**Background**

Our rehabilitation research group runs training studies with people who have lost control of the left hand, mostly after a stroke. A therapist now moves each wrist and finger by hand, which limits session length and leaves no record. We need a powered hand exoskeleton, worn on the forearm and hand, that does this movement. We will build 30 a year.

**Goals**

- Wrist: at least 40° flexion, 25° extension, and 15° to each side when straight, at 45°/s.
- Four fingers together, at the knuckles: straight to at least 60° bent, at 60°/s. Fingertips stay bare.
- Carry a relaxed 0.4 kg hand, palm down past a table's edge, for 30 minutes. Hold either end of wrist travel for 5 s.
- Survive 26 N at the grip from one stiff outer finger.

**Constraints**

- Whatever the electronics do, the wrist must not pass 50° flexion, 35° extension or 25° sideways, nor the knuckles 90°. These limits must bear the drives' full effort.
- With power off, nothing may trap the hand.
- One unit fits adults with knuckles 85 to 95 mm from the wrist axis and fingers 16 to 22 mm thick.
- Worn mass up to 500 g. Height above the skin up to 130 mm in any position. Nothing rigid more than 160 mm behind the wrist.
- Our control box supplies 7.4 V, limited to 6.5 A, with serial data.
- Indoor use, with sweat. Skin contact to ISO 10993.
- Parts and bought work: under €1,500 a unit.
- Our workshop has lathes, mills, sheet-metal and welding gear, laser cutters and several kinds of printer. Suppliers offer moulding, casting, plating, textiles and circuit assembly.

# The design

**What the hand asks for**

A limp hand of 0.4 kg has its centre about 70 mm from the wrist: 0.4 × 9.81 × 0.07 = 0.27 N m. Some 0.14 kg of worn parts at 80 mm adds 0.11. The flexion drive therefore needs about 0.4 N m for a whole session, and more for a stretch at the ends of travel. The 500 g limit rules out large motors.

**Using the wearer's wrist as the hinge**

The obvious layout is a hinge beside the wrist. If it sits 10 mm off the real axis, 65° of travel drags the cuff 2 × 10 × sin 32.5° = 11 mm over the skin, and every patient needs fresh alignment.

Instead, two links stand over the back of the hand, pivoted on a forearm cuff and a hand plate. The wrist closes the loop, so an offset changes the gearing and drags little. It also shifts the flexion and extension stops, so a setting for each patient remains, but not the drag. A servo at the apex changes the angle between the links.

The height limit sets their lengths. At full flexion the end pivots are 106 mm apart. Links of 59 and 55 mm total 114 mm and stand at 137° there. With 8 mm less they would lie straight and lock; longer ones only raise the apex. The highest servo corner comes about 112 mm above the skin, at full extension.

**Sideways motion without fighting the wrist**

A second servo at the apex turns the front link sideways about an axis square to that link. An aluminium cross joins both forks, so the two axes meet. Alone, this would jam: the hand must turn about a line through the wrist, and the servo's axis misses it. A free swivel along the front link supplies the missing rotation.

The price is gearing. Near a straight wrist the line from wrist to apex lies 46° from the servo's axis, so the wrist turns 1/cos 46° = 1.44 times as far as the servo, with 0.55/1.44 = 0.38 N m for long. At full extension the ratio is about 2.3 and 0.24 N m is left.

**One drive for four fingers**

Four finger servos at 49 g would add 147 g over one and all but use up the mass limit before their linkages. One servo on the hand plate moves all four fingers through a padded grip on their first bones, which leaves the fingertips bare.

A 27 mm crank and 32 mm links reach forward to a loop over the fingers. On free pins, crank and links would span 56.9 mm of a possible 59, almost at dead centre. A square steel key therefore makes them one lever. The loop is pinned at both ends, so it only pushes and pulls, level with the fingers' axis. With the fingers flat its line passes 43 mm from the servo's axis, so stall presses with 1.1/0.043 = 26 N.

**Three identical servos**

One bus servo serves all three axes: 7.4 V, 1.1 N m and 1.8 A at stall, with gears, bearings, position sensor and driver inside. Half of stall, 0.55 N m, is taken as lasting torque. That estimate covers the 0.3 to 0.46 N m that flexion takes over its travel, but the servo's heat over 30 minutes has to be tested. Three stalled units draw 5.4 A of the 6.5 A available. One type also keeps price and spares down.

At the wrist, each shaft's flats enter a broached socket in the cross, clamped by a set screw. A dowel in a plain bush carries the opposite fork ear, so the servo's bearings don't carry the link alone.

**Where the load concentrates**

- Swivel stem, 6 mm aluminium: a stalled side servo bends its root with 1,100 N mm / 20.9 mm³ = 53 MPa.
- Finger links: they stand 16 mm apart. An outer finger at 28.5 mm with 26 N loads one link with 26 × (1/2 + 28.5/16) = 59 N. At the mouth of its root that gives 59 × 20 / 6.3 = 190 MPa, so the rods are hardened 4 mm dowel pins in aluminium ends.

**Stops that need no software**

Two screws in the rear link land on the base of the cuff's bracket: one under its bar at 45° of flexion, one in its heel at 30° of extension. Fixed stops would be 5 to 6° out on a cuff strapped on 5 mm out of place. So, each time cuff and hand plate are strapped on, and before the drives get power, the therapist bends the wearer's wrist to both angles against a goniometer, turns each screw until it touches and locks its nut. A turn shifts flexion by about 2° and extension by about 4°. Should a screw be wound out, a rubber buffer catches the link at about 49° on the drawn arm, and the heel's nut at 34° while it is still on its screw. With both gone, the bare heel lands only at about 46°, past the limit of 35°, so the drives mustn't get power without them. Sideways, a pin in the cross meets a notch in the front link after 14° at the servo; toward extension the swivel's own pin, at 15°, comes first. A peg on the crank runs between two lugs on the hand plate, and a screw in the upper lug sets where the fingers lie flat.

A stalled flexion servo puts 1.2 N m on the rear link's pivot at full flexion and 1.4 at full extension, so the two screws take 1.2/0.0145 = 83 N and 1.4/0.0085 = 165 N. At stall the peg takes 1.1/0.0169 = 65 N. The cross's pin takes about 107 N at 10 mm, which bends it with about 300 MPa; it too is hardened. The pressure of the swivel's pin on its nylon slot has still to be worked out.

**Open shells for any arm**

Cuff and hand plate lie on the back of the limb and stay open below. Straps take up the girth, so no hard wall sets a maximum width. The hand plate ends 77 mm from the wrist, short of the nearest knuckles. The loop's arms have two pairs of holes, 6 mm apart, for long and short palms. The finger strap draws a saddle and a tray together on fingers of any thickness in range.

**Making thirty a year**

Ten pieces have ribs, clips and curved shells. Moulding them at even €3,000 a tool would cost €1,000 a unit in the first year, two thirds of the target. They are printed in PA12 powder without tooling. Printed holes are not accurate enough for pivots, so shaft and bush seats are reamed in a jig, and 0.6 mm of axial room at each wrist servo's shaft absorbs the forks' scatter.

Small, highly loaded pieces are 6061-T6: brackets, cross, tongue and crank are milled; eye and link ends are turned and then milled. The pivot pins are turned stainless steel. Pads are cut from 2 mm closed-cell foam.

**Leads across moving joints**

The control box plugs into an 8.5 A latching socket at the back of the cuff. A small board there splits the supply into three fused branches. Each servo has its own 3.2 mm lead on the side away from the thumb, held in a comb and clips. The side servo's lead bows out behind the flexion servo; the finger servo's hangs in a loop beside the wrist.

**Putting it together**

Bushes and inserts go in first, then the rear link's stop screws and their nuts. The eye enters the front link, then cross, dowels and servos join the two forks. Crank, links and loop form another group, which plugs into the finger servo on the hand plate. Two pivot pins join linkage, cuff and hand plate; with the leads unplugged, undoing their nuts frees the linkage. A screw in each dowel's tapped end pulls it for service.

**Check against the brief**

- Wrist travel: met on the drawn arm; 44° flexion, 30° extension, 20° each way when straight. Sideways travel falls to about 14° at full flexion and 16° at full extension.
- Fingers: met; flat to about 70° on every palm in range. Fingertips bare: met.
- Speeds: to be tested under load.
- Hand for 30 minutes: missed on a very thin wrist, to be tested on others. An average wrist needs up to 0.46 of an estimated 0.55 N m; a very thin one may need 0.67 and would fail. A spring that draws the two links together must carry about 0.2 N m at the apex, which leaves the drive 0.67 − 0.2 = 0.47, still to be tested; it adds some mass, and the extension stop must bear it on top of stall.
- End holds of 5 s: to be tested. Full extension of a relaxed wrist takes an estimated 0.8 N m, above the lasting torque but below stall.
- 26 N on one finger: link rods met at 190 MPa, as hardened stainless pins yield above 1,000. The glued key, the nylon saddle and loop, and the servo's output bearings are to be tested, also at the 29 N estimated for the shortest palms.
- Hard limits: met on the drawn arm at 45°, 30° and 20°; knuckles 77°, up to 84° with palm length. Missed where cuff or hand plate creeps after the stop screws are set: each millimetre that the cuff moves along the arm shifts the flexion stop by about 1.2° and the extension stop by about 1°, so 4 to 5 mm uses up the 5° of margin in flexion, and so does a hand plate just over 3 mm nearer the wrist, at about 1.5° of flexion a millimetre. An anchor that keeps both from creeping has to be worked out and tested. The model that follows still lacks this anchor and the spring, and mustn't be released for use on anyone before the anchor is in. The setting of the stops on other arms and their strength at stall are to be tested.
- Power off: to be tested. There are no brakes; the hand sinks onto the flexion stop against gear friction and, once fitted, the spring. The straps open by hand. How hard the unpowered 241:1 gears resist bending by hand has to be measured, as setting the stops depends on it too.
- Fit: met for palms of 83 to 97 mm and fingers of 15 to 24 mm.
- Mass: met by estimate; about 345 g with every piece counted, but without the spring and anchor still to come.
- Height: met, about 112 mm. Reach behind the wrist: met, 140 mm.
- Supply: met, 5.4 A.
- Sweat and ISO 10993: to be tested; the servos have no seals, and need covers if sweat reaches them.
- Cost: not costed. Printing, one servo type and stock hardware serve it, but quotes for all parts and bought work must be summed before release.

These weak spots stay open. A spastic wrist is beyond these servos; whether such patients are to be trained is a question to your group, not yet answered. A stiff wrist can stall the side drive in full extension, and worn thumb up, that drive is over its lasting torque unless the wrist is flexed: the controller must bar both, or a stronger servo take its place. Sideways motion at full flexion also twists the hand by up to 8°, which the forearm and straps must give; if a trial shows that they don't, the sideways travel there must be narrowed.

design.py (build123d, millimetres) builds the pieces and their assembly, and ends with product, the parts list, where each made piece names the folder of its shop programs. Part 1 of 3:

FILE: design.py
"""Wrist and finger rehabilitation exoskeleton for a left hand, on a jointed dummy arm."""
import math

from build123d import *


# ---- Linkage. x runs to the fingertips, the thumb is at -y; angles rise from +x.
WRIST = Vector(0, 0, 49)
HAND_PIVOT = WRIST + Vector(35, 0, 38.5)
REAR_LINK, FRONT_LINK, LINK_SLOPE = 59, 55, 41
CUFF_SLOPE = 4
FINGER_SERVO_AT, FINGER_SERVO_SLOPE = Vector(61, 0, 1.5), 8  # from the hand pivot
CRANK, CRANK_SLOPE = 27, 29
FINGER_LINK, FINGER_LINK_SLOPE = 32, -2
POST_SLOPE = -3
KNUCKLE_AT = Vector(57, 0, -33)  # from the hand pivot; an adult's knuckle axis lies behind the roots of the fingers

# ---- Hard stops, in degrees from this pose: all lie inside a healthy hand's range
STOP_SWING, HEEL_SWING = 36.4, -29.6  # the rear link, at 45 degrees of flexion and 30 of extension at the wrist
BACKSTOP = 3.5  # so much later the buffer catches the rear link, should its flexion stop be wound out
DEVIATION_STOP, SWIVEL_STOP = 14, 15  # one or the other holds the wrist to 20 degrees sideways, at any flexion
CRANK_DOWN, CRANK_UP = -45, 12  # knuckles 77 degrees bent, and flat

# ---- Bought bus servo: output axis z, output face at z = 0, nose toward +x
VOLTS, STALL_AMPS, STALL = 7.4, 1.8, 1.1  # N m; half of it is taken as the lasting torque, which is an estimate
SERVO_T, SERVO_W, NOSE_R, SERVO_EDGE = 27, 21.5, 10, 1.2
SERVO_STEP, SERVO_TAPER, SERVO_END, SERVO_END_W = 10.5, 29.5, 34.5, 13
SERVO_SEAMS, NOSE_SET_BACK = (6.5, 20.5), 3
TAB_END, TAB_W, TAB_H, TAB_PITCH, TAB_THREAD = 40, 9, 19, 7.2, 7
TAB_LIP, TAB_LIP_W = 1.5, 11
SLIT_W, SLIT_END = 3.6, 8
SERVO_HOLES = [(x, y) for x in (-13, -27.5) for y in (-8.25, 8.25)]
NOTCH_W, NOTCH_BACK, NOTCH_FRONT = 4.4, 5.2, 2
RECESS_X, RECESS_L, RECESS_H, RECESS_DEPTH = -20.2, 9, 21, 1.2
PANEL_H, PIT_X, PIT_D = 8, -29.5, 3
BUS_SOCKETS, SOCKET_FLOOR = (-18, -22.4), 5
SHAFT_D, SHAFT_L, SQUARE, SQUARE_L = 6, 7.8, 4.6, 4.1
DRUM_D, DRUM_T = 13, 9  # output wheel behind the slit

# ---- Bought small parts
BUSH_BORE, BUSH_OD, FLANGE_D, FLANGE_T, BUSH_L = 4, 5.5, 9.5, 0.75, 4
STEM_D, SWIVEL_OD, SWIVEL_FLANGE_T, SWIVEL_BUSH_L, SLEEVE_L = 6, 8, 1, 8, 6
DOWEL_D, DOWEL_L, DOWEL_THREAD = 4, 10, 4
SPACER_D, SPACER_L = 4, 2.5
STOP_PIN_D, STOP_PIN_L = 2.5, 10
ROD_D, ROD_L, POST_PIN_D, POST_PIN_L = 4, 22, 3, 22
SHOULDER_D, SHOULDER_L, SHOULDER_THREAD, SHOULDER_HEAD = 3, 4, 3.8, (5, 2)
STOP_SCREW_D, STOP_SCREW_L, STOP_INSERT_L, STOP_NUT = 3, 10, 4, (5.5, 1.5)
SLIP_FIT = 0.03  # of a pin in its reamed hole, for retaining compound
PLUG_W, PLUG_T, PLUG_L = 12, 3.8, 6.5  # JST EH, four poles at 2.5 mm
HOOD_W, HOOD_H, HOOD_END = 4.6, 4.4, 8  # moulded hood that leads the finger servo's lead off at a right angle
HEADER_W, HEADER_T, HEADER_L, HEADER_DEPTH = 12.5, 4.2, 6, 4.5
INLET_W, INLET_T, INLET_L, INLET_PITCH, INLET_PEG = 9.6, 7.4, 9.9, 3, 4.6  # Molex Micro-Fit 3.0, two rows of two poles
INSERT_WALL = 1  # a heat-set insert's hole is its thread plus this
LEAD_D, LEAD_BEND = 3.2, 10  # four cores of 0.2 mm2, each 1 across, in a jacket 0.4 thick
BUFFER_D, BUFFER_T = 10, 3

# ---- Bracket and pivot
BASE_L, BASE_W, BASE_T, BASE_R, PIVOT_H = 35, 27, 2.5, 1, 11.5
LUG_L, LUG_T, LUG_GAP, LUG_TOP = 19, 3.5, 9, 6
FOOT_HOLES = [(x, y) for x in (-13.5, 13.5) for y in (-9.5, 9.5)]
FOOT_HOLE_D, FOOT_SINK_D = 2.9, 5.6
PIN_HEAD_D, PIN_STUD_D, STUD_HOLE_D, PIN_PLAY = 5, 3, 3.05, 0.04
PIN_HEAD_L, PIN_STUD_L, PIN_HEX, PIN_HEX_L, PIN_BORE_L = 3, 8.5, 2.5, 2, 2.4
PIN_TOP = LUG_GAP / 2 + 0.1 + PIN_HEAD_L
PIN_TIP, PIN_THREAD_END = -LUG_GAP / 2 - PIN_STUD_L, -LUG_GAP / 2 - 2
EDGE = 0.3  # lead-ins and broken edges

# ---- Links: origin where the wrist drives' axes cross, the bar toward -x, the servo on +y
BAR_D, EYE_L, FLAT_L = 12, 12, 10.5
EYE_W = LUG_GAP - 2 * FLANGE_T - 0.3
FORK_W, EAR_T, FORK_IN, FORK_EDGE = 13, 3.5, 12, 1.5
REAR_FORK = dict(drive=12, base=19, corners=(9, 9))  # inside of the driven ear, inside of the base, inside radii
FRONT_FORK = dict(drive=17, base=16.5, corners=(11.5, 12))
PLATE_W, PLATE_END, PLATE_NECK, PLATE_SHOULDER = 23.5, 33, 3, 10.5
SHAFT_SEAT, SPACER_SEAT = SHAFT_D + 0.06, SPACER_L - NOTCH_FRONT
SLEEVE_FROM, SWIVEL_PLAY, STEM_PLAY = 16, 0.3, 0.03  # swivel of the front link
STEM_L, STEM_ROOT = SWIVEL_FLANGE_T + SLEEVE_FROM + SLEEVE_L + SWIVEL_PLAY, 0.4
STEM_THREAD, STEM_PILOT, STEM_PILOT_D = 7.2, 8.5, 3.3
HEEL_SOLE = (-12, -5)  # of the rear link's heel, from the pivot along the bracket's base
LINK_STOPS = [(STOP_SWING, 14.5, 5), (HEEL_SWING, -8.5, 2.1)]  # the rear link's stop screws: the swing at which each lands on that base, its place along it, how far it stands out
SWIVEL_PIN_AT, SWIVEL_PIN_TOP, SWIVEL_SKIN, STOP_ROOM = 11.5, 4.6, 1, 0.45  # stop pin across the stem; its slot is open only underneath
JAW_FROM, JAW_TO, JAW_H = 8, 16, 5  # under the front link's plate, with a notch for the cross's stop pin
BAR_END, SWIVEL_SEAT = FRONT_LINK - EYE_L - SWIVEL_FLANGE_T, SWIVEL_BUSH_L - SWIVEL_FLANGE_T + 0.5

# ---- Cross: y is the flexion axis, z the deviation axis
CROSS_T, CROSS_HUB, CROSS_ARM_D, DRIVE_ARM_W, DRIVE_ARM_R = 12, 10, 8.4, 9.4, 3
CROSS_PLAY, DRIVE_GAP = 0.15, 0.6  # the gap takes up the scatter of a printed fork before the set screw is tightened
IDLER_END = FORK_IN - FLANGE_T - CROSS_PLAY
DRIVE_ENDS = (REAR_FORK["drive"] - DRIVE_GAP, FRONT_FORK["drive"] - DRIVE_GAP)
DOWEL_FROM = FORK_IN + EAR_T - DOWEL_L
DOWEL_HOLE, DOWEL_PILOT, PILOT_RUN = DOWEL_D + SLIP_FIT, 3.8, 0.8  # a slip fit for retaining compound
SOCKET_AF, SOCKET_L, SOCKET_PILOT, SOCKET_MOUTH = SQUARE + 0.04, 4.3, 5, 5.6
SET_D, SET_L, SET_BACK = 2.5, 4, 2.5  # a set screw clamps each servo shaft on a flat
CROSS_PIN_FROM, CROSS_PIN_Z = 2.5, DRIVE_ENDS[1] - SET_BACK  # stop pin of the deviation axis

# ---- Finger drive: x runs out from the finger servo's axis
BLADE_T, BLADE_W, BLADE_TAIL, BLADE_LEAD = 3, 6.5, 3.5, 0.8
CRANK_W, NECK_FROM, HEAD_FROM, HEAD_TO, HEAD_H, TONGUE_R, HEAD_R = 10, 13, 16, 18.5, 12.5, 1.6, 1.1  # the tee's corners are round
CRANK_FROM, CRANK_TO, CRANK_H, CRANK_WALL, BOSS_D, BOSS_BLEND = 13.5, 21, 17, 1.8, 8, 2.5
GLUE_LINE = 0.05  # epoxy fills it, on each face of the tee and of the key
LOCK_X, LOCK_DEPTH, LOCK_PILOT, LOCK_HOLE = 15.7, 4.2, 5.4, 2.3
PEG_AT, PEG_D, PEG_L = Vector(16, 0, -5.5), 4, 8  # on the crank's far side, between its two stops
LUG_FROM, STOP_LUG, STOP_SCREW_Y, STOP_SCREW_TILT, STOP_GAP = 7.5, (7, 5, 1), 11, 20, 1  # those stops
# On free pins the links would reach dead centre with the knuckles 4 degrees from this pose, so a square key makes crank and links one lever
KEY, KEY_L, KEY_THREAD, KEY_SOCKET, KEY_PILOT = 4, 18.4, 5, 4.3, 4.8
END_D, END_W, END_L, END_NECK, END_SHANK, END_CONE = 9, 6, 12, 7, 5.8, 6.5
ROD_SEAT = (ROD_L - FINGER_LINK) / 2 + END_L
LINK_Y = (CRANK_W + END_W) / 2
ROSETTE_R, ROSETTE_L, ROSETTE_DROP, ROSETTE_FOOT = 10.5, 10, 5, 4

# ---- Finger loop with its post: from the pin at the post's head
BARREL_D, POST_W, POST_L, POST_FOOT, POST_SLOT, POST_SLOT_AT, POST_BORE = 7, 9.6, 9, 38, (13, 4), 15, 3.06
LOOP_L, LOOP_WALL, LOOP_R, LOOP_SPAN, LOOP_DROP, ROOF_SLOPE = 10, 4, 10, 80, 55.5, 15
# The grip swings in two arms of the loop, level with the fingers' axis. The first hole suits knuckles 89 to 97 from the wrist, the second 83 to 89
GRIP_HOLES, GRIP_HOLE_D = [(-19, -57), (-25, -57)], 3.1
GRIP_ARM_Y, GRIP_ARM_T, GRIP_ARM_H = 45.8, 3.5, 7

# ---- Grip: padded saddle and tray for fingers 15 to 24 thick and 80 across; from the saddle's ridge, x along the fingers
ARCH, GRIP_L, GRIP_W, SADDLE_T, TRAY_T, LINER_T = 11, 22, 69, 2.2, 2.4, 2
CHEEK_Y, CHEEK_T, CHEEK_R, CHEEK_GUSSET, SADDLE_RIB = 45.5, 4, 4, 3, (3.5, 3)
FINGER_STRAP_W, STRAP_BAR_Y, STRAP_BAR = 16, 37.5, (3, 3, 1.4)
HEEL_R, KEEPER_W, KEEPER_WALL = 2.5, 10, 1.6

# ---- Cuff and hand plate, with pads and straps: z from their bracket's pivot
BLOCK_T, SHELL_T, PAD_T, STRAP_T = 4, 2.5, 2, 1.4
BLOCK_TOP = -PIVOT_H - BASE_T
SKIN = BLOCK_TOP - BLOCK_T - PAD_T
WING, STRAP_SLOT, RIM = 9, 3, (5, 3.5, 1.5)  # a flat wing at each side has the slots and ends in a round rim (width, height, radius)
SLOT_FROM, STRAP_PLAY = WING - RIM[0] - STRAP_SLOT, 0.5
ARM_FLAT, ARM_R, ARM_WRAP, PALM_FLAT = 12, 25, 22, 19  # half the flat back, and the bend beside it
CUFF_FROM, CUFF_TO, PLATE_FROM, PLATE_TO = -90, 33, -21, 42  # the plate ends 77 from the wrist, short of the knuckles
REAR_STRAP, FRONT_STRAP, HEEL_STRAP, PALM_STRAP = (-80, -55), (2, 27), (-17, -1), (22, 38)
PALM_SLOT = (PALM_STRAP[0] - 8, PALM_STRAP[1])  # on a short palm the strap slides back
BLOCK_END, SPINE_END, STOP_X = 19.5, 40, 26
SEAT_POCKETS, FLOOR_T = [(20, 23), (31, 12)], 1.6  # under each bracket, between its four inserts; the floor there and in the pod
CRADLE_WALL, CRADLE_PLAY = 3, 0.1

# ---- Inlet on the back of the cuff, and clips for the leads
BOARD_L, BOARD_W, BOARD_T, BOARD_R = 48, 26, 1.6, 1
BOARD_HOLES = [(-9, -2.5), (20, -2.5)]
POD_X, POD_Y, POD_WALL, POD_GAP, POD_BOSS, POD_ROOM, COVER_T = -61, -5.5, 2, 0.5, 2.5, 7.6, 1.6
POD_L, POD_W = BOARD_L + 2 * (POD_GAP + POD_WALL), BOARD_W + 2 * (POD_GAP + POD_WALL)
BOARD_Z = SKIN + PAD_T + SHELL_T + POD_BOSS
OUTLETS, INLET_X, INLET_Y = (15, 0, -15), -25.5, -6.5
OUTLET_ROW = OUTLETS[0] - OUTLETS[-1] + HEADER_W
CLIP_T, CLIP_PITCH, CLIP_MOUTH, CLIP_LIP = 4, 4.6, 2.7, 2.4
COMB_X, LANE_Z = -27, BOARD_Z + BOARD_T + HEADER_T / 2
LANES = [POD_Y + POD_W / 2 + PLUG_L - HEADER_DEPTH + LEAD_BEND + k * CLIP_PITCH for k in range(3)]
TAIL_LANES = [Vector(-TAB_END, s * CLIP_PITCH / 2, SERVO_T / 2 + 2 * LEAD_BEND) for s in (-1, 1)]  # behind the flexion servo
HAND_CLIP = Vector(16, 2 * LEAD_BEND, -10.5)
LEAD_BOW = 12  # slack of the deviation servo's lead, out from the flexion servo's back
WRIST_LOOP = [(15, 52, -46), (-16, 50, -15)]  # slack of the finger servo's lead beside the wrist, from the cuff's pivot and from the hand's

# ---- Dummy arm, a slender adult's: half width and depth under the back of the limb at each x
ARM_ROWS = {-95: (37, 58.3), -80: (36.5, 57), -55: (35, 52), -20: (32, 45), 2: (30, 41), 27: (29, 38.5)}
PALM_ROWS = {-17: (32, 37), -1: (35, 35), 11: (37, 32), 22: (38.5, 28), 38: (39, 26.5)}
THENAR = {-17: (-19, -42, 15), -1: (-25, -46, 15), 11: (-26, -43, 14)}  # ball of the thumb: y, z, radius
WRIST_R, WRIST_BALL, PALM_R = 18.5, 9, 13
THUMB = [((8, -35, -48), 13), ((23, -50, -49), 12.5), ((54, -64, -50.5), 11), ((82, -75, -55.5), 10)]
FINGER_D, FINGER_YS, WEB_AT, WEB_R = 17.5, (-28.5, -9.5, 9.5, 28.5), 15, 10.8
FINGER_ENDS = [((137, -54), (151, -57)), ((144, -51), (163, -54)), ((140, -53), (156, -61)), ((134, -56), (141, -66))]


def toward(slope):
    return Vector(math.cos(math.radians(slope)), 0, math.sin(math.radians(slope)))


def frame(point, slope):
    """A place at the point, whose x rises by the slope."""
    return Pos(point) * Rot(0, -slope, 0)


APEX = HAND_PIVOT + toward(180 - LINK_SLOPE) * FRONT_LINK
ARM_PIVOT = APEX - toward(LINK_SLOPE) * REAR_LINK
CRANK_AXIS = HAND_PIVOT + FINGER_SERVO_AT
CRANK_PIN = CRANK_AXIS + toward(CRANK_SLOPE) * CRANK
POST_PIN = CRANK_PIN + toward(FINGER_LINK_SLOPE) * FINGER_LINK
KNUCKLE = HAND_PIVOT + KNUCKLE_AT

CUFF = frame(ARM_PIVOT, CUFF_SLOPE)
HAND = Pos(HAND_PIVOT)
REAR = frame(APEX, LINK_SLOPE)
FRONT = frame(APEX, 180 - LINK_SLOPE) * Rot(-90, 0, 0)
EYE = frame(HAND_PIVOT, 180 - LINK_SLOPE)
CROSS = frame(APEX, -LINK_SLOPE)
CRANK_PLACE = frame(CRANK_AXIS, CRANK_SLOPE)
LOOP = frame(POST_PIN, POST_SLOPE)
GRIP_PIVOT = (LOOP * Pos(GRIP_HOLES[0][0], 0, GRIP_HOLES[0][1])).position
FINGER_SLOPE = math.degrees(math.atan2((GRIP_PIVOT - KNUCKLE).Z, (GRIP_PIVOT - KNUCKLE).X))
ARCH_FALL, FINGER_ROOM = math.tan(math.radians(ARCH)), (FINGER_D + 2 * LINER_T) / math.cos(math.radians(ARCH))
GRIP_DROP = SADDLE_T + FINGER_ROOM / 2 + sum(FINGER_YS[2:]) / 2 * ARCH_FALL  # from the saddle's ridge to the fingers' mean axis
GRIP = frame(GRIP_PIVOT, FINGER_SLOPE) * Pos(0, 0, GRIP_DROP)
Z_TO_FAR, Z_TO_NEAR = Rot(-90, 0, 0), Rot(90, 0, 0)
FINGER_SERVO = frame(FINGER_SERVO_AT, FINGER_SERVO_SLOPE) * Pos(0, -SERVO_T / 2, 0) * Z_TO_FAR  # from the hand pivot
BOARD_ON_CUFF = Plane((POD_X, POD_Y, BOARD_Z))
HEADERS = [Plane((x, POD_W / 2, BOARD_T + HEADER_T / 2), x_dir=(-1, 0, 0), z_dir=(0, 1, 0)).location for x in OUTLETS]
INLET = Plane((INLET_X, INLET_Y, BOARD_T + INLET_T / 2), x_dir=(0, -1, 0), z_dir=(-1, 0, 0)).location
BUFFER = frame(Vector(), LINK_SLOPE - STOP_SWING - BACKSTOP - CUFF_SLOPE) * Pos(STOP_X, 0, -BAR_D / 2 - BUFFER_T)  # from the cuff's pivot
LINK_TIPS = [frame(Vector(-REAR_LINK, 0, 0), CUFF_SLOPE + swing - LINK_SLOPE) * Pos(x, 0, -PIVOT_H) for swing, x, out in LINK_STOPS]  # on the rear link; z points up the stop screw
LINK_SEATS = [tip * Pos(0, 0, stop[2]) * Rot(180, 0, 0) for tip, stop in zip(LINK_TIPS, LINK_STOPS)]  # of the insert and nut; z points to the screw's tip
SWIVEL_PIN = Pos(EYE_L + SWIVEL_PIN_AT, 0, 0) * Rot(180, 0, 0)  # on the eye; its z points to the link's upper side
UP, DOWN = (Align.CENTER, Align.CENTER, Align.MIN), (Align.CENTER, Align.CENTER, Align.MAX)


def side(y):
    """The plane at y whose normal points away from the middle."""
    return Plane((0, y, 0), x_dir=(1, 0, 0), z_dir=(0, math.copysign(1, y), 0))


def turned(*points):
    """Half a section through z, from (radius, z) points."""
    with BuildSketch(Plane.XZ) as half:
        with BuildLine():
            Polyline(*points, close=True)
        make_face()
    return half.sketch


def bore(d, start, end):
    """Half the section of a through hole along z, with a lead-in at both mouths."""
    r = d / 2
    return turned((0, start), (r + EDGE, start), (r, start + EDGE), (r, end - EDGE), (r + EDGE, end), (0, end))


def bore_along_y(d, start, end):
    return Z_TO_FAR * bore(d, start, end)


# ---------------------------------------------------------------- pivots

def make_bracket():
    outer = LUG_GAP / 2 + LUG_T
    with BuildPart() as bracket:
        with BuildSketch(Plane.XY.offset(-PIVOT_H)):
            RectangleRounded(BASE_L, BASE_W, BASE_R)
        extrude(amount=-BASE_T)
        with BuildSketch(Plane.XZ.offset(LUG_GAP / 2), Plane.XZ.offset(-outer)):
            with BuildLine():
                spring = LUG_TOP - LUG_L / 2
                Polyline((-LUG_L / 2, spring), (-LUG_L / 2, -PIVOT_H), (LUG_L / 2, -PIVOT_H), (LUG_L / 2, spring))
                ThreePointArc((LUG_L / 2, spring), (0, LUG_TOP), (-LUG_L / 2, spring))
            make_face()
        extrude(amount=LUG_T)
        with Locations(Plane.XZ.offset(outer)):
            CounterSinkHole(PIN_HEAD_D / 2, PIN_HEAD_D / 2 + EDGE, LUG_T + 1, 90)
        with Locations(Plane.XZ.offset(-LUG_GAP / 2)):
            Cylinder(STUD_HOLE_D / 2, LUG_T, align=DOWN, mode=Mode.SUBTRACT)
        with Locations(*[(x, y, -PIVOT_H) for x, y in FOOT_HOLES]):
            CounterSinkHole(FOOT_HOLE_D / 2, FOOT_SINK_D / 2, BASE_T, 90)
    return bracket.part


def make_pivot_pin():
    """Its head fills the near lug, its shoulder is drawn against the far one"""
    head, journal, stud = (PIN_HEAD_D - PIN_PLAY) / 2, (BUSH_BORE - PIN_PLAY) / 2, PIN_STUD_D / 2
    seat, under, r = -LUG_GAP / 2, PIN_TOP - PIN_HEAD_L, PIN_HEX / 2
    floor = PIN_TOP - PIN_BORE_L
    with BuildPart() as pin:
        revolve(turned((0, PIN_TIP), (stud - 0.4, PIN_TIP), (stud, PIN_TIP + 0.4), (stud, seat), (journal, seat), (journal, under),
                       (head - 0.2, under), (head, under + 0.2), (head, PIN_TOP - 0.2), (head - 0.2, PIN_TOP),
                       (r, PIN_TOP), (r, floor), (0, floor - r * math.tan(math.radians(20)))), Axis.Z)
        with BuildSketch(Plane.XY.offset(PIN_TOP)):
            RegularPolygon(r + 0.02, 6, major_radius=False)
        extrude(amount=-PIN_HEX_L, mode=Mode.SUBTRACT)
    return pin.part


# ---------------------------------------------------------------- wrist linkage

def bar_section(pivot, end):
    """Half the section of a round bar from its ball end at the pivot up to x = end."""
    r = BAR_D / 2
    with BuildSketch() as half:
        with BuildLine():
            Polyline((pivot, r), (end, r), (end, 0), (pivot - r, 0))
            RadiusArc((pivot - r, 0), (pivot, r), r)
        make_face()
    return half.sketch


def eye_flats(pivot):
    """What is cut from both sides of a bar, so that it fits between the lugs."""
    with BuildSketch() as flats:
        with Locations(*[(pivot, s * (EYE_W + BAR_D) / 2) for s in (-1, 1)]):
            Rectangle(2 * FLAT_L, BAR_D)
    return flats.sketch


def fork_section(drive, base, corners):
    with BuildSketch() as fork:
        for grow, mode in ((EAR_T, Mode.ADD), (0, Mode.SUBTRACT)):
            with BuildLine():
                low, high, back = -FORK_IN - grow, drive + grow, -base - grow
                FilletPolyline((FORK_W / 2, low), (back, low), (back, 0), radius=corners[0] + grow)
                FilletPolyline((back, 0), (back, high), (FORK_W / 2, high), radius=min(corners[1] + grow, high - 0.5))
                Line((FORK_W / 2, high), (FORK_W / 2, low))
            make_face(mode=mode)
    return fork.sketch


def fork_with_plate(drive, base, corners):
    """A fork whose driven ear runs on into the servo's plate."""
    with BuildPart() as fork:
        extrude(fork_section(drive, base, corners), FORK_W / 2, both=True)
        fillet(fork.faces().filter_by(Axis.Z).edges(), FORK_EDGE)  # lets the two forks pass each other at full extension
        with BuildSketch(Plane.XZ):
            Circle(FORK_W / 2)
            Rectangle(2 * base, FORK_W, align=(Align.MAX, Align.CENTER))
        extrude(amount=2 * drive, both=True, mode=Mode.INTERSECT)
        with BuildSketch(side(drive)) as plate:
            half = [(-PLATE_NECK, FORK_W / 2), (-PLATE_SHOULDER, PLATE_W / 2), (-PLATE_END, PLATE_W / 2)]
            Polygon(*half, *[(x, -y) for x, y in reversed(half)], align=None)
            fillet(plate.vertices().filter_by(lambda v: v.X < -PLATE_NECK - 1), 3.5)
        extrude(amount=EAR_T)
        with BuildSketch():  # rib between the bar and the plate
            back = -base - 1
            Polygon((back, BAR_D / 3), (back, drive + 1), (-PLATE_END + 3, drive + 1), (back - 5, BAR_D / 3), align=None)
        extrude(amount=EAR_T, both=True)
        revolve(bore_along_y(BUSH_OD, -FORK_IN - EAR_T, -FORK_IN), Axis.Y, mode=Mode.SUBTRACT)
        revolve(bore_along_y(SHAFT_SEAT, drive, drive + EAR_T), Axis.Y, mode=Mode.SUBTRACT)  # centres the servo's shaft on the bush opposite
        with Locations(side(drive + EAR_T)):
            with Locations(*SERVO_HOLES):
                CounterBoreHole((2 + INSERT_WALL) / 2, SPACER_D / 2 + 0.05, SPACER_SEAT, EAR_T)
    return fork.part


def pin_sweep(plane, angle, reach):
    """The room that a stop pin along +x sweeps, out to this reach, when it turns by the angle to each side."""
    with BuildSketch(plane) as sweep:
        ends = [(Rot(0, 0, s * angle) * Pos(2 * reach, s * STOP_PIN_D / 2)).position for s in (-1, 1)]
        roots = [(Rot(0, 0, s * angle) * Pos(0, s * STOP_PIN_D / 2)).position for s in (1, -1)]
        Polygon(*ends, *roots, align=None)
        Circle(reach, mode=Mode.INTERSECT)
    return sweep.sketch


def make_rear_link():
    landed = Plane(frame(Vector(-REAR_LINK, 0, 0), CUFF_SLOPE + HEEL_SWING - LINK_SLOPE) * Plane.XZ.location)
    with BuildPart() as link:
        revolve(bar_section(-REAR_LINK, -REAR_FORK["base"] - EAR_T / 3), Axis.X)
        extrude(eye_flats(-REAR_LINK), BAR_D, both=True, mode=Mode.SUBTRACT)
        with BuildSketch(landed) as heel:  # its screw stands on the bracket's base, between the lugs, at full extension
            (back, toe), sole = HEEL_SOLE, LINK_STOPS[1][2] - PIVOT_H
            Polygon((back, sole), (toe, sole), (BAR_D / 4, -BAR_D / 4), (0, BAR_D / 4), (-BAR_D / 3, BAR_D / 6), (back, sole + 4.5), align=None)
        extrude(amount=EYE_W / 2 - EDGE, both=True)
        with Locations(LINK_SEATS[0]):  # boss under the bar for the flexion stop
            Box(STOP_LUG[0], STOP_LUG[0], STOP_LUG[1], align=DOWN)
        with Locations(*LINK_SEATS):  # the inserts go in from the side that the load comes from
            CounterBoreHole(STOP_SCREW_D / 2 + 0.2, (STOP_SCREW_D + INSERT_WALL) / 2, STOP_INSERT_L, BAR_D + 2)
        revolve(Pos(-REAR_LINK, 0, 0) * bore_along_y(BUSH_OD, -EYE_W / 2, EYE_W / 2), Axis((-REAR_LINK, 0, 0), (0, 1, 0)), mode=Mode.SUBTRACT)
        add(fork_with_plate(**REAR_FORK))
    return link.part


def make_front_link():
    r, land, through = SWIVEL_OD / 2, STEM_D / 2 + 0.3, BAR_END - FORK_W
    with BuildPart() as link:
        add(fork_with_plate(**FRONT_FORK))
        with Locations(Plane.YZ.offset(-BAR_END)):
            Cylinder(BAR_D / 2, BAR_END - FRONT_FORK["base"] - EAR_T / 3, align=UP)
        hollow = turned((0, 0), (r + EDGE, 0), (r, EDGE), (r, SWIVEL_SEAT), (land, SWIVEL_SEAT), (land, SLEEVE_FROM), (r, SLEEVE_FROM), (r, through), (0, through))
        revolve(Plane.YZ.offset(-BAR_END) * hollow, Axis.X, mode=Mode.SUBTRACT)  # two bushes for the eye's stem
        for way, reach in ((1, BAR_D / 2 - SWIVEL_SKIN), (-1, BAR_D)):  # slot for the swivel's stop pin
            across_stem = Plane((EYE_L + SWIVEL_PIN_AT - FRONT_LINK, 0, 0), x_dir=(0, way, 0), z_dir=(1, 0, 0))
            extrude(pin_sweep(across_stem, SWIVEL_STOP, reach), STOP_PIN_D / 2 + STOP_ROOM, both=True, mode=Mode.SUBTRACT)
        with Locations((-JAW_TO, FRONT_FORK["drive"] - JAW_H, 0)):
            Box(JAW_TO - JAW_FROM, JAW_H + EAR_T / 2, FORK_W, align=(Align.MIN, Align.MIN, Align.CENTER))
        under_plate = Plane((0, CROSS_PIN_Z + STOP_PIN_D / 2 + DRIVE_GAP, 0), x_dir=(-1, 0, 0), z_dir=(0, -1, 0))
        extrude(pin_sweep(under_plate, DEVIATION_STOP, CROSS_PIN_FROM + STOP_PIN_L + STOP_ROOM), JAW_H, mode=Mode.SUBTRACT)
    return link.part


def make_eye():
    """Its stem swivels in the front link and carries the wrist drives' bending"""
    r, pilot = (STEM_D - STEM_PLAY) / 2, STEM_PILOT_D / 2
    floor = STEM_L - STEM_PILOT
    with BuildPart() as eye:
        revolve(bar_section(0, EYE_L), Axis.X)
        revolve(Plane.YZ.offset(EYE_L) * turned((0, 0), (r, 0), (r, STEM_L - EDGE), (r - EDGE, STEM_L), (pilot, STEM_L), (pilot, floor),
                                                (0, floor - pilot * math.tan(math.radians(20)))), Axis.X)
        fillet(eye.edges().filter_by(GeomType.CIRCLE).filter_by_position(Axis.X, EYE_L - 0.1, EYE_L + 0.1).sort_by(SortBy.RADIUS)[0], STEM_ROOT)
        with Locations(Plane.YZ.offset(EYE_L + STEM_L)):
            Hole(2, STEM_THREAD)  # M4
        with Locations(SWIVEL_PIN):
            Hole((STOP_PIN_D + SLIP_FIT) / 2)
        extrude(eye_flats(0), BAR_D, both=True, mode=Mode.SUBTRACT)
        revolve(bore_along_y(BUSH_OD, -EYE_W / 2, EYE_W / 2), Axis.Y, mode=Mode.SUBTRACT)
    return eye.part


CROSS_ARMS = [((0, 1, 0), DRIVE_ENDS[0], True), ((0, 0, 1), DRIVE_ENDS[1], True), ((0, -1, 0), IDLER_END, False), ((0, 0, -1), IDLER_END, False)]  # way, length, driven
SET_SCREWS = [Plane(Vector(way) * (end - SET_BACK), z_dir=(-1, 0, 0)) for way, end, driven in CROSS_ARMS if driven]
CROSS_PIN = Plane((0, 0, CROSS_PIN_Z), z_dir=(1, 0, 0))


def make_cross():
    point = math.tan(math.radians(20))
    with BuildPart() as cross:
        Box(CROSS_T, CROSS_HUB, CROSS_HUB)
        for way, end, driven in CROSS_ARMS:
            arm, r = Plane((0, 0, 0), x_dir=(1, 0, 0), z_dir=way), CROSS_ARM_D / 2
            if driven:
                with BuildSketch(arm):
                    RectangleRounded(CROSS_T, DRIVE_ARM_W, DRIVE_ARM_R)
                extrude(amount=end)
                chamfer(cross.faces().sort_by(Axis((0, 0, 0), way))[-1].edges(), EDGE)
            else:
                revolve(arm * turned((0, 0), (r, 0), (r, end - EDGE), (r - EDGE, end), (0, end)), Axis((0, 0, 0), way))
        for way, end, driven in CROSS_ARMS:
            arm = Plane((0, 0, 0), x_dir=(1, 0, 0), z_dir=way)
            if driven:  # takes the servo's square shaft
                r, mouth, floor = SQUARE / 2, SOCKET_MOUTH / 2, end - SOCKET_PILOT
                hole = turned((0, end), (mouth, end), (r, end - mouth + r), (r, floor), (0, floor - r * point))
                with BuildSketch(arm.offset(end)):
                    Rectangle(SOCKET_AF, SOCKET_AF)
                extrude(amount=-SOCKET_L, mode=Mode.SUBTRACT)
            else:
                r, pilot, floor = DOWEL_HOLE / 2, DOWEL_PILOT / 2, DOWEL_FROM - PILOT_RUN
                hole = turned((0, end), (r + EDGE, end), (r, end - EDGE), (r, DOWEL_FROM), (pilot, DOWEL_FROM), (pilot, floor), (0, floor - pilot * point))
            revolve(arm * hole, Axis((0, 0, 0), way), mode=Mode.SUBTRACT)
        with Locations(*SET_SCREWS):
            Cylinder(SET_D / 2, CROSS_T, align=UP, mode=Mode.SUBTRACT)  # M2.5
        with Locations(CROSS_PIN):
            Cylinder((STOP_PIN_D + SLIP_FIT) / 2, CROSS_T, align=UP, mode=Mode.SUBTRACT)
    return cross.part


# ---------------------------------------------------------------- finger drive

TAIL = frame(FINGER_SERVO_AT, FINGER_SERVO_SLOPE) * Pos(-TAB_END, 0, 0)  # the finger servo's tail, from the hand pivot
TAIL_FACE = Plane(TAIL * Plane.YZ.location)


def make_servo_socket():
    """Ribbed rosette that joins the finger servo's tail to the hand bracket."""
    front = [(x, y) for x, y in FOOT_HOLES if x > 0]
    axis = Plane(TAIL_FACE.location * Pos(0, -ROSETTE_DROP, 0))
    with BuildPart() as socket:
        waist = ROSETTE_R - 2.5
        revolve(axis * turned((0, 0), (ROSETTE_R - 0.5, 0), (ROSETTE_R, -0.5), (ROSETTE_R, -3), (waist, -3), (waist, 2.5 - ROSETTE_L),
                              (ROSETTE_R - 0.7, 2.5 - ROSETTE_L), (ROSETTE_R - 0.7, -ROSETTE_L), (0, -ROSETTE_L)), Axis(axis.origin, axis.z_dir))
        with Locations(axis.offset(-ROSETTE_L / 2)):
            with PolarLocations(waist, 3, 54, 108):
                Box(3, 2.6, ROSETTE_L - 2)
        with Locations(axis):
            with PolarLocations(waist - 0.2, 2, 0, 360):
                Hole(1.2, 2)
        with Locations(((BASE_L + LUG_L) / 4 + 1.2, 0, -PIVOT_H)):
            Box(9, BASE_W, ROSETTE_FOOT, align=UP)
        with Locations((0, 0, -PIVOT_H)):
            Box(BASE_L + 1, 2 * BASE_W, ROSETTE_R, align=DOWN, mode=Mode.SUBTRACT)  # its step hooks over the bracket's edge
        split(bisect_by=Plane.XY.offset(BLOCK_TOP + 0.3))
        with Locations(*[(x, y, ROSETTE_FOOT - PIVOT_H) for x, y in front]):
            Cylinder(FOOT_SINK_D / 2 + 0.1, ROSETTE_R, align=UP, mode=Mode.SUBTRACT)
            Hole(FOOT_HOLE_D / 2, ROSETTE_FOOT)
        with Locations(TAIL_FACE):
            with GridLocations(TAB_PITCH, 0, 2, 1):
                Hole(FOOT_HOLE_D / 2, ROSETTE_L)
                with Locations((0, 0, -ROSETTE_L)):
                    Cylinder(FOOT_SINK_D / 2, ROSETTE_FOOT, align=DOWN, mode=Mode.SUBTRACT)
    return socket.part


def tee_section(play):
    """Neck and head of the tongue, seen along the servo's axis."""
    neck, head = BLADE_W / 2 + play, HEAD_H / 2 + play
    half = [(NECK_FROM, neck), (HEAD_FROM - play, neck), (HEAD_FROM - play, head), (HEAD_TO + play, head)]
    with BuildSketch() as tee:
        Polygon(*[(x, -z) for x, z in half], *reversed(half), align=None)
        fillet(tee.vertices().filter_by(lambda v: v.X > NECK_FROM + 1 and abs(v.Y) < neck + 0.1), TONGUE_R - play)
        fillet(tee.vertices().filter_by(lambda v: abs(v.Y) > head - 0.1), HEAD_R + play)
    return tee.sketch


def make_tongue():
    with BuildPart() as tongue:
        extrude(Plane.XZ.offset(CRANK_W / 2) * tee_section(0), CRANK_W - CRANK_WALL, dir=(0, 1, 0))
        with Locations((-BLADE_TAIL, 0, 0)):  # the blade in the servo's wheel
            Box(BLADE_TAIL + NECK_FROM, BLADE_T, BLADE_W, align=(Align.MIN, Align.CENTER, Align.CENTER))
        chamfer(tongue.edges().filter_by(Axis.Y).group_by(Axis.X)[0], BLADE_LEAD)
        with Locations(side(BLADE_T / 2)):
            Hole(1, BLADE_T)  # M2
        with Locations(Pos(LOCK_X, 0, 0) * side(CRANK_W / 2 - CRANK_WALL).location):
            Hole(1, LOCK_DEPTH)  # M2
            Hole(0.8, LOCK_PILOT)
    return tongue.part


KEY_HOLE, KEY_TURN = KEY + 2 * GLUE_LINE, FINGER_LINK_SLOPE - CRANK_SLOPE
KEY_MOUTH = KEY_HOLE + 2 * EDGE


def crank_outline():
    with BuildSketch() as outline:
        half = [(CRANK_FROM, CRANK_H / 2), (CRANK_TO, CRANK_H / 2), (CRANK, BOSS_D / 3)]
        Polygon(*[(x, -z) for x, z in half], *reversed(half), align=None)
        fillet(outline.vertices().filter_by(lambda v: abs(v.X - CRANK_TO) < 1), 5)
        fillet(outline.vertices().group_by(Axis.X)[0], 2.5)
        with Locations((CRANK, 0)):
            Circle(BOSS_D / 2)
        fillet(outline.vertices().filter_by(lambda v: CRANK - BOSS_D / 3 < v.X < CRANK), BOSS_BLEND)
    return outline.sketch


def make_crank():
    with BuildPart() as crank:
        extrude(Plane.XZ * crank_outline(), CRANK_W / 2, both=True)
        with Locations(Pos(PEG_AT) * side(CRANK_W / 2).location):
            Cylinder(PEG_D / 2, PEG_L, align=UP)
        extrude(Plane.XZ.offset(CRANK_W / 2) * tee_section(GLUE_LINE), CRANK_W - CRANK_WALL, dir=(0, 1, 0), mode=Mode.SUBTRACT)
        with Locations(Pos(LOCK_X, 0, 0) * side(CRANK_W / 2).location):
            Hole(LOCK_HOLE / 2, CRANK_W)
        with Locations(Plane.XZ.offset(CRANK_W / 2) * Pos(CRANK, 0)):
            CounterSinkHole(KEY / 2, KEY_MOUTH / 2, CRANK_W, 90)
            Box(KEY_HOLE, KEY_HOLE, CRANK_W, rotation=(0, 0, KEY_TURN), align=DOWN, mode=Mode.SUBTRACT)
    return crank.part


def make_crank_key():
    with BuildPart() as key:
        Box(KEY, KEY, KEY_L)
        with Locations(Plane.XY.offset(KEY_L / 2), Plane.YX.offset(KEY_L / 2)):
            Cylinder(1, KEY_THREAD, align=DOWN, mode=Mode.SUBTRACT)  # M2
        Hole(0.8)
    return key.part


END_BALL_TO = math.sqrt(END_D ** 2 - END_NECK ** 2) / 2  # where a link end's ball meets its neck


def link_blank():
    """A ball with two flats, on a shank along +x that is reamed for the rod."""
    r, seat, pilot, floor = END_D / 2, (ROD_D + SLIP_FIT) / 2, DOWEL_PILOT / 2, END_L - ROD_SEAT
    with BuildPart() as blank:
        with BuildSketch():
            with BuildLine():
                Polyline((END_BALL_TO, END_NECK / 2), (END_CONE, END_SHANK / 2), (END_L, END_SHANK / 2), (END_L, seat + EDGE), (END_L - EDGE, seat), (floor, seat),
                         (floor, pilot), (floor - PILOT_RUN, pilot), (floor - PILOT_RUN - pilot * math.tan(math.radians(20)), 0), (-r, 0))
                ThreePointArc((-r, 0), (0, r), (END_BALL_TO, END_NECK / 2))
            make_face()
        revolve(axis=Axis.X)
        Box(4 * END_L, 2 * END_D, END_W, mode=Mode.INTERSECT)
    return blank.part


def make_link_root():
    """The crank's end of a link: its square socket opens toward -z."""
    with BuildPart() as root:
        add(link_blank())
        with Locations(Plane.YX.offset(END_W / 2)):
            CounterSinkHole(KEY / 2, KEY_MOUTH / 2, KEY_PILOT, 90)
            Box(KEY_HOLE, KEY_HOLE, KEY_SOCKET, align=DOWN, mode=Mode.SUBTRACT)
        Hole(LOCK_HOLE / 2)
    return root.part


def make_link_end():
    """The post's end of a link, on a plain pin"""
    with BuildPart() as end:
        add(link_blank())
        revolve(bore(POST_PIN_D + SLIP_FIT, -END_W / 2, END_W / 2), Axis.Z, mode=Mode.SUBTRACT)
    return end.part


def loop_section(r, slope):
    """A roof at this slope between two round ends of radius r."""
    y, a = LOOP_SPAN / 2, math.radians(slope)
    eaves = (y + r * math.sin(a), r * math.cos(a) - LOOP_DROP)
    with BuildSketch(Plane.YZ) as section:
        with BuildLine():
            Line((0, y * math.tan(a) + r / math.cos(a) - LOOP_DROP), eaves)
            ThreePointArc(eaves, (y + r, -LOOP_DROP), (y, -r - LOOP_DROP))
            Line((y, -r - LOOP_DROP), (0, -r - LOOP_DROP))
            mirror(about=Plane.YZ)
        make_face()
    return section.sketch


def make_finger_loop():
    """Post, loop and both arms are one yoke, which pushes and pulls the grip along the line from its head to the arms' holes."""
    waist, (end, level), r = BARREL_D / 2 - 0.3, GRIP_HOLES[-1], GRIP_ARM_H / 2
    with BuildPart() as loop:
        extrude(loop_section(LOOP_R, ROOF_SLOPE), LOOP_L / 2, both=True)
        with BuildSketch(Plane.XZ):
            Polygon((-waist, 0), (-POST_L / 2, -POST_FOOT), (POST_L / 2, -POST_FOOT), (waist, 0), align=None)
            Circle(BARREL_D / 2)
        extrude(amount=POST_W / 2, both=True)
        extrude(loop_section(LOOP_R - LOOP_WALL, ARCH), LOOP_L, both=True, mode=Mode.SUBTRACT)
        with Locations((0, 0, -LOOP_DROP)):  # open underneath, where the tray is its floor
            Box(2 * LOOP_L, LOOP_SPAN + 2, 2 * LOOP_R, align=DOWN, mode=Mode.SUBTRACT)
        with BuildSketch(Plane.YZ):
            with Locations((0, -POST_SLOT_AT)):
                SlotOverall(*POST_SLOT, rotation=90)
        extrude(amount=POST_L, both=True, mode=Mode.SUBTRACT)
        with BuildSketch(Plane.XZ.offset(GRIP_ARM_Y), Plane.XZ.offset(-GRIP_ARM_Y - GRIP_ARM_T)):
            with BuildLine():
                Polyline((end, level - r), (0, -LOOP_DROP - r), (0, r - LOOP_DROP), (end, level + r))
                ThreePointArc((end, level + r), (end - r, level), (end, level - r))
            make_face()
            with Locations(*GRIP_HOLES):
                Circle(GRIP_HOLE_D / 2, mode=Mode.SUBTRACT)
        extrude(amount=GRIP_ARM_T)
        revolve(bore_along_y(POST_BORE, -POST_W / 2, POST_W / 2), Axis.Y, mode=Mode.SUBTRACT)
    return loop.part


# ---------------------------------------------------------------- grip

# The tray's ridge under the saddle's; the strap's bar, and the tray's heel that the strap runs over
TRAY_DROP = SADDLE_T + FINGER_ROOM
SADDLE_BAR = Pos(STRAP_BAR_Y, -STRAP_BAR_Y * ARCH_FALL - STRAP_BAR[1] / 2)
TRAY_HEEL = (GRIP_W / 2 - HEEL_R, -TRAY_DROP - GRIP_W / 2 * ARCH_FALL - TRAY_T + HEEL_R - 0.6, HEEL_R)
LINERS = [Pos(0, 0, -drop) * Rot(0, 0, turn) * Rot(-ARCH, 0, 0) * Pos(0, GRIP_W / 4 + 0.5, lift) for drop, lift in ((SADDLE_T, -LINER_T), (TRAY_DROP, 0)) for turn in (0, 180)]
CHEEKS = [Pos(0, 0, -GRIP_DROP) * side(s * CHEEK_Y).location for s in (-1, 1)]


def both_sides(place):
    """A place in a section across the limb, and its mirror image."""
    return [place, Pos(-place.position.X, place.position.Y) * Rot(0, 0, -place.orientation.Z)]


def gable(top, thick, width=GRIP_W, plane=Plane.YZ):
    """A section that follows the arch of the four fingers."""
    eaves = top - width / 2 * ARCH_FALL
    with BuildSketch(plane) as section:
        Polygon((0, top), (-width / 2, eaves), (-width / 2, eaves - thick), (0, top - thick), (width / 2, eaves - thick), (width / 2, eaves), align=None)
    return section.sketch


def make_finger_saddle():
    """Its cheeks reach down to the fingers' axis, so that the loop's force doesn't tip it; the strap hangs on a bar inside each."""
    inner, eaves, half = CHEEK_Y - CHEEK_T, GRIP_W / 2, GRIP_L / 2
    under = lambda y: -y * ARCH_FALL - SADDLE_T
    foot, shoulder, slot = -GRIP_DROP - CHEEK_R, under(inner) - CHEEK_GUSSET, FINGER_STRAP_W / 2 + STRAP_PLAY
    with BuildPart() as saddle:
        with BuildSketch(Plane.YZ):
            points = [(CHEEK_Y, -CHEEK_Y * ARCH_FALL), (CHEEK_Y, foot - 1), (inner, foot - 1), (inner, shoulder), (eaves, under(eaves))]
            Polygon((0, 0), *[(-y, z) for y, z in points], (0, under(0)), *reversed(points), align=None)
        extrude(amount=half, both=True)
        chamfer(saddle.edges().group_by(Axis.X)[-1].filter_by(lambda e: e.length > eaves + 5), 1)  # the loop's roof swings over this edge
        extrude(gable(SADDLE_RIB[1], SADDLE_RIB[1] + 1, 2 * CHEEK_Y, Plane.YZ.offset(-half)), SADDLE_RIB[0], dir=(1, 0, 0))  # the rib runs from cheek to cheek, past the strap's slots
        with BuildSketch(Plane.XZ) as flank:
            tip = foot - CHEEK_R / 4
            Polygon((-half - 1, SADDLE_RIB[1] + 1), (-half - 1, shoulder), (0, tip), (half + 1, shoulder), (half + 1, SADDLE_RIB[1] + 1), align=None)
            fillet(flank.vertices().sort_by(Axis.Y)[0], CHEEK_R)
        extrude(amount=CHEEK_Y + 1, both=True, mode=Mode.INTERSECT)
        with BuildSketch():
            RectangleRounded(GRIP_L, 2 * CHEEK_Y, 3)
        extrude(amount=-foot + 1, both=True, mode=Mode.INTERSECT)
        with Locations(*[(0, s * (inner + eaves - 0.5) / 2, 0) for s in (-1, 1)]):
            Box(2 * slot, inner - eaves + 0.5, -2 * foot, mode=Mode.SUBTRACT)
        with BuildSketch(Plane.YZ):
            with Locations(*both_sides(SADDLE_BAR)):
                RectangleRounded(*STRAP_BAR)
        extrude(amount=slot + 1, both=True)
        with Locations(*CHEEKS):
            Hole((2 + INSERT_WALL) / 2, CHEEK_T)
    return saddle.part


def make_finger_tray():
    """The strap's middle passes through its two keepers and is glued to its heels."""
    y, z, r = TRAY_HEEL
    slot, floor = FINGER_STRAP_W / 2 + STRAP_PLAY / 2, z - r - STRAP_T - STRAP_PLAY / 2
    with BuildPart() as plate:
        extrude(gable(-TRAY_DROP, TRAY_T), GRIP_L / 2, both=True)
        fillet(plate.edges().filter_by(Axis.Z).filter_by(lambda e: abs(e.center().Y) > 1), 1)
    with BuildPart() as tray:
        with BuildSketch(Plane.YZ):
            with Locations((y, z - r), (-y, z - r)):
                RectangleRounded(2 * r - 0.02, LOOP_L, r - 0.1, align=(Align.CENTER, Align.MIN))
            with Locations((y / 2, floor - KEEPER_WALL), (-y / 2, floor - KEEPER_WALL)):
                RectangleRounded(KEEPER_W, 2 * LOOP_L, 1, align=(Align.CENTER, Align.MIN))
        extrude(amount=slot + KEEPER_WALL, both=True)
        with Locations((0, 0, floor)):
            Box(2 * slot, y + 2 * KEEPER_W, STRAP_SLOT, align=UP, mode=Mode.SUBTRACT)
        extrude(gable(2 * LOOP_L - TRAY_DROP - TRAY_T / 2, 2 * LOOP_L), GRIP_L, both=True, mode=Mode.SUBTRACT)
        add(plate.part)
    return tray.part


def make_finger_liner():
    """Non-slip foam over or under two fingers."""
    with BuildPart() as liner:
        with BuildSketch():
            RectangleRounded(GRIP_L, GRIP_W / 2 - 0.5, 3)
        extrude(amount=LINER_T)
    return liner.part


# ---------------------------------------------------------------- what lies on the skin

# Where a wing begins, in the section across the limb: on the skin, with x outward along the wing
CUFF_WING = Pos(ARM_FLAT, SKIN - ARM_R) * Rot(0, 0, -ARM_WRAP) * Pos(0, ARM_R)
PLATE_WING = Pos(PALM_FLAT, SKIN)
ON_RIM = Pos(WING - RIM[0] / 2, PAD_T + RIM[1] / 2)
CRADLE_HOLES = [(x, y) for x, y in SERVO_HOLES if y > 0]


def hull(x, circles, grow=0):
    """The section at x that a taut band round the circles (y, z, radius) encloses; they are listed clockwise."""
    circles = [(Vector(y, z), r + grow) for y, z, r in circles]
    pairs = list(zip(circles, circles[1:] + circles[:1]))
    normals = [(b - a).normalized().rotate(Axis.Z, math.degrees(math.acos((ra - rb) / (b - a).length))) for (a, ra), (b, rb) in pairs]
    with BuildSketch(Plane.YZ.offset(x)) as section:
        with BuildLine():
            for ((a, ra), (b, rb)), n, m in zip(pairs, normals, normals[1:] + normals[:1]):
                Line(a + n * ra, b + n * rb)
                ThreePointArc(b + n * rb, b + (n + m).normalized() * rb, b + m * rb)
        make_face()
    return section.sketch


def limb(half, depth, r, top=SKIN):
    """The four corners of a limb's section: a flat back with corners r, over a rounder underside."""
    under = min(depth - r - 0.5, half - 2)
    return [(half - r, top - r, r), (half - under, top - depth + under, under), (under - half, top - depth + under, under), (r - half, top - r, r)]


def arm_circles(x):
    half, depth = ARM_ROWS[x]
    return limb(half, depth, half - ARM_FLAT)

def palm_circles(x):
    circles = limb(*PALM_ROWS[x], PALM_R)
    return [*circles[:2], THENAR.get(x, circles[2]), circles[3]]


def back_section(x, wing, low, high, width=WING):
    """The layer from low to high above the skin on the back of a limb, out to this width of both wings."""
    at = lambda along, up: (wing * Pos(along, up)).position
    with BuildSketch(Plane.YZ.offset(x)) as section:
        with BuildLine():
            for up in (low, high):
                if wing is CUFF_WING:
                    Line((0, SKIN + up), (ARM_FLAT, SKIN + up))
                    RadiusArc((ARM_FLAT, SKIN + up), at(0, up), ARM_R + up)
                else:
                    Line((0, SKIN + up), at(0, up))
            Polyline(at(0, low), at(width, low), at(width, high), at(0, high))
            mirror(about=Plane.YZ)
        make_face()
    return section.sketch


def cut_at_straps(wing, straps, reach):
    """What is cut from both wings at each strap, outward from the slot's inner edge."""
    with BuildPart() as cuts:
        for start, end in straps:
            with BuildSketch(Plane.YZ.offset(start - STRAP_PLAY)):
                with Locations(*both_sides(wing * Pos(SLOT_FROM + reach / 2, PAD_T))):
                    Rectangle(reach, 4 * SHELL_T)
            extrude(amount=end - start + 2 * STRAP_PLAY)
    return cuts.part


def half_shell(wing, start, end, straps):
    """Lies open on the back of a limb of any width; the straps pass round its rims and take up the girth."""
    with BuildPart() as shell:
        extrude(back_section(start, wing, PAD_T, PAD_T + SHELL_T, WING - RIM[0] / 2), end - start, dir=(1, 0, 0))
        add(cut_at_straps(wing, straps, STRAP_SLOT + RIM[0]), mode=Mode.SUBTRACT)
        with BuildSketch(Plane.YZ.offset(start)):
            with Locations(*both_sides(wing * ON_RIM)):
                RectangleRounded(*RIM)
        extrude(amount=end - start)
        with BuildSketch(Plane.XY):
            with Locations(((start + end) / 2, 0)):
                RectangleRounded(end - start, shell.part.bounding_box().size.Y + 1, 3)
        extrude(amount=2 * SKIN, mode=Mode.INTERSECT)
    return shell.part


def bracket_block(end):
    """The flat seat under a bracket; it runs on to x = end."""
    with BuildPart() as block:
        with BuildSketch(Plane.XY.offset(BLOCK_TOP)):
            with Locations(((end - BLOCK_END) / 2, 0)):
                RectangleRounded(end + BLOCK_END, BASE_W + 3, 3)
        extrude(amount=-BLOCK_T + 0.5)
    return block.part


def seat_hollows():
    """What is cut from a bracket's seat: holes for the inserts, and a pocket that the bracket's base bridges."""
    with BuildPart() as hollows:
        with BuildSketch(Plane.XY.offset(BLOCK_TOP)):
            for size in SEAT_POCKETS:
                RectangleRounded(*size, 2)
        extrude(amount=FLOOR_T - BLOCK_T)
        with Locations(*[(x, y, BLOCK_TOP) for x, y in FOOT_HOLES]):
            Cylinder((2.5 + INSERT_WALL) / 2, BLOCK_T + 1, align=DOWN)
    return hollows.part


def clip_section(plane):
    """What is cut to leave an open ring that grips the lead's jacket; its mouth, with a lead-in, is toward +y."""
    half = [(CLIP_MOUTH / 2, 0), (CLIP_MOUTH / 2, CLIP_LIP - 0.7), (CLIP_MOUTH / 2 + 0.4, CLIP_LIP + 0.1)]
    with BuildSketch(plane) as clip:
        Circle(LEAD_D / 2)
        Polygon(*half, *[(-x, y) for x, y in reversed(half)], align=None)
    return clip.sketch


def make_cuff():
    rim, floor = BOARD_T + POD_ROOM, POD_BOSS + SHELL_T - FLOOR_T
    near, far, foot = LANES[0] - CLIP_PITCH * 2 / 3, LANES[-1] + CLIP_PITCH * 2 / 3, SKIN + PAD_T
    with BuildPart() as cuff:
        with BuildSketch(BOARD_ON_CUFF.offset(rim)):
            RectangleRounded(POD_L, POD_W, 3)
        extrude(amount=-(rim + POD_BOSS + SHELL_T))
        with BuildSketch(Plane.YZ.offset(COMB_X)):  # comb for the three leads
            Polygon((near, foot), (LANES[1], foot - SHELL_T), (far, LANE_Z - CLIP_LIP), (far, LANE_Z + CLIP_LIP), (near, LANE_Z + CLIP_LIP), align=None)
        extrude(amount=CLIP_T / 2, both=True)
        with Locations(BUFFER * Pos(0, 0, 0.8)):  # seat of the buffer that backs up the flexion stop
            Cylinder(BUFFER_D / 2 + 1.5, BUFFER.position.Z - foot, align=DOWN)
            Cylinder(BUFFER_D / 2 + 0.2, 0.8, align=DOWN, mode=Mode.SUBTRACT)
        extrude(back_section(CUFF_FROM, CUFF_WING, -SHELL_T, PAD_T + SHELL_T / 2), CUFF_TO - CUFF_FROM, dir=(1, 0, 0), mode=Mode.SUBTRACT)
        add(half_shell(CUFF_WING, CUFF_FROM, CUFF_TO, (REAR_STRAP, FRONT_STRAP)))
        add(bracket_block(STOP_X))
        add(seat_hollows(), mode=Mode.SUBTRACT)
        with BuildSketch(BOARD_ON_CUFF.offset(rim)):
            RectangleRounded(POD_L - 2 * POD_WALL, POD_W - 2 * POD_WALL, 1)
        extrude(amount=-(rim + floor), mode=Mode.SUBTRACT)
        with Locations(BOARD_ON_CUFF):
            with Locations(*BOARD_HOLES):
                Cylinder(3, floor, align=DOWN)
                Hole((2 + INSERT_WALL) / 2, POD_BOSS + 1.5)
            with Locations((0, POD_W / 2, BOARD_T - 0.1)):
                Box(OUTLET_ROW + 0.5, 2 * POD_WALL + 1, rim, align=UP, mode=Mode.SUBTRACT)
            with Locations((-POD_L / 2, INLET_Y, BOARD_T - 0.1)):
                Box(2 * POD_WALL + 1, INLET_W + 0.8, rim, align=UP, mode=Mode.SUBTRACT)
        for y in LANES:
            extrude(clip_section(Plane.YZ.offset(COMB_X).shift_origin((COMB_X, y, LANE_Z))), CLIP_T, both=True, mode=Mode.SUBTRACT)
    return cuff.part


def make_inlet_cover():
    """Its two posts clamp the board, its lip shuts the window over the headers; the board's underside is z = 0."""
    top = BOARD_T + POD_ROOM + COVER_T
    with BuildPart() as cover:
        with BuildSketch(Plane.XY.offset(top)):
            RectangleRounded(POD_L, POD_W, 3)
        extrude(amount=0.1 - COVER_T)
        chamfer(cover.edges().group_by(Axis.Z)[-1], 0.5)
        with Locations((0, (POD_W - POD_WALL) / 2, BOARD_T + HEADER_T + 0.2)):
            Box(OUTLET_ROW, POD_WALL, POD_ROOM - HEADER_T, align=UP)
        with Locations((INLET_X, INLET_Y, top)):  # room for the latch of the control box's plug
            Box(INLET_L + 2, INLET_W - 2, 2 * COVER_T, mode=Mode.SUBTRACT)
        with Locations(*[(x, y, top) for x, y in BOARD_HOLES]):
            Cylinder(2.6, top - BOARD_T, align=DOWN)
            CounterSinkHole(1.15, 2.25, top, 90)
    return cover.part


def make_inlet_board():
    with BuildPart() as board:
        with BuildSketch():
            RectangleRounded(BOARD_L, BOARD_W, BOARD_R)
            with Locations(*BOARD_HOLES):
                Circle(1.1, mode=Mode.SUBTRACT)
            with Locations((INLET_X + INLET_PEG, INLET_Y)):  # for the inlet socket's peg
                Circle(1.5, mode=Mode.SUBTRACT)
        extrude(amount=BOARD_T)
    return board.part


def make_lead_clip():
    """Screwed to the flexion servo's tail, in whose coordinates it stands; it holds the two wrist leads."""
    face, low, high = Plane.YZ.offset(-TAB_END), (SERVO_T - TAB_H) / 2 + 2, TAIL_LANES[0].Z + CLIP_LIP
    with BuildPart() as clip:
        with BuildSketch(face):
            with Locations((0, (low + high) / 2)):
                RectangleRounded(TAB_LIP_W, high - low, 0.5)
            with Locations(*[(0, (SERVO_T + s * TAB_PITCH) / 2) for s in (-1, 1)]):
                Circle(FOOT_HOLE_D / 2, mode=Mode.SUBTRACT)
        extrude(amount=-CLIP_T)
        for lane in TAIL_LANES:
            extrude(clip_section(face.shift_origin(lane)), 2 * CLIP_T, both=True, mode=Mode.SUBTRACT)
    return clip.part


def crank_stop(swing, tilt):
    """From the hand pivot: where the crank's peg is met at this swing, with z pointing away from it; the tilt leans z toward the servo's axis."""
    peg = frame(FINGER_SERVO_AT, CRANK_SLOPE + swing) * Pos(PEG_AT)
    return peg * frame(Vector(), math.degrees(math.atan2(PEG_AT.Z, PEG_AT.X)) + tilt) * Pos(0, 0, PEG_D / 2)


UPPER_STOP, LOWER_STOP = crank_stop(CRANK_UP, STOP_SCREW_TILT), crank_stop(CRANK_DOWN, 180)
STOP_SEAT = UPPER_STOP * Pos(0, STOP_SCREW_Y, STOP_GAP + STOP_LUG[1])
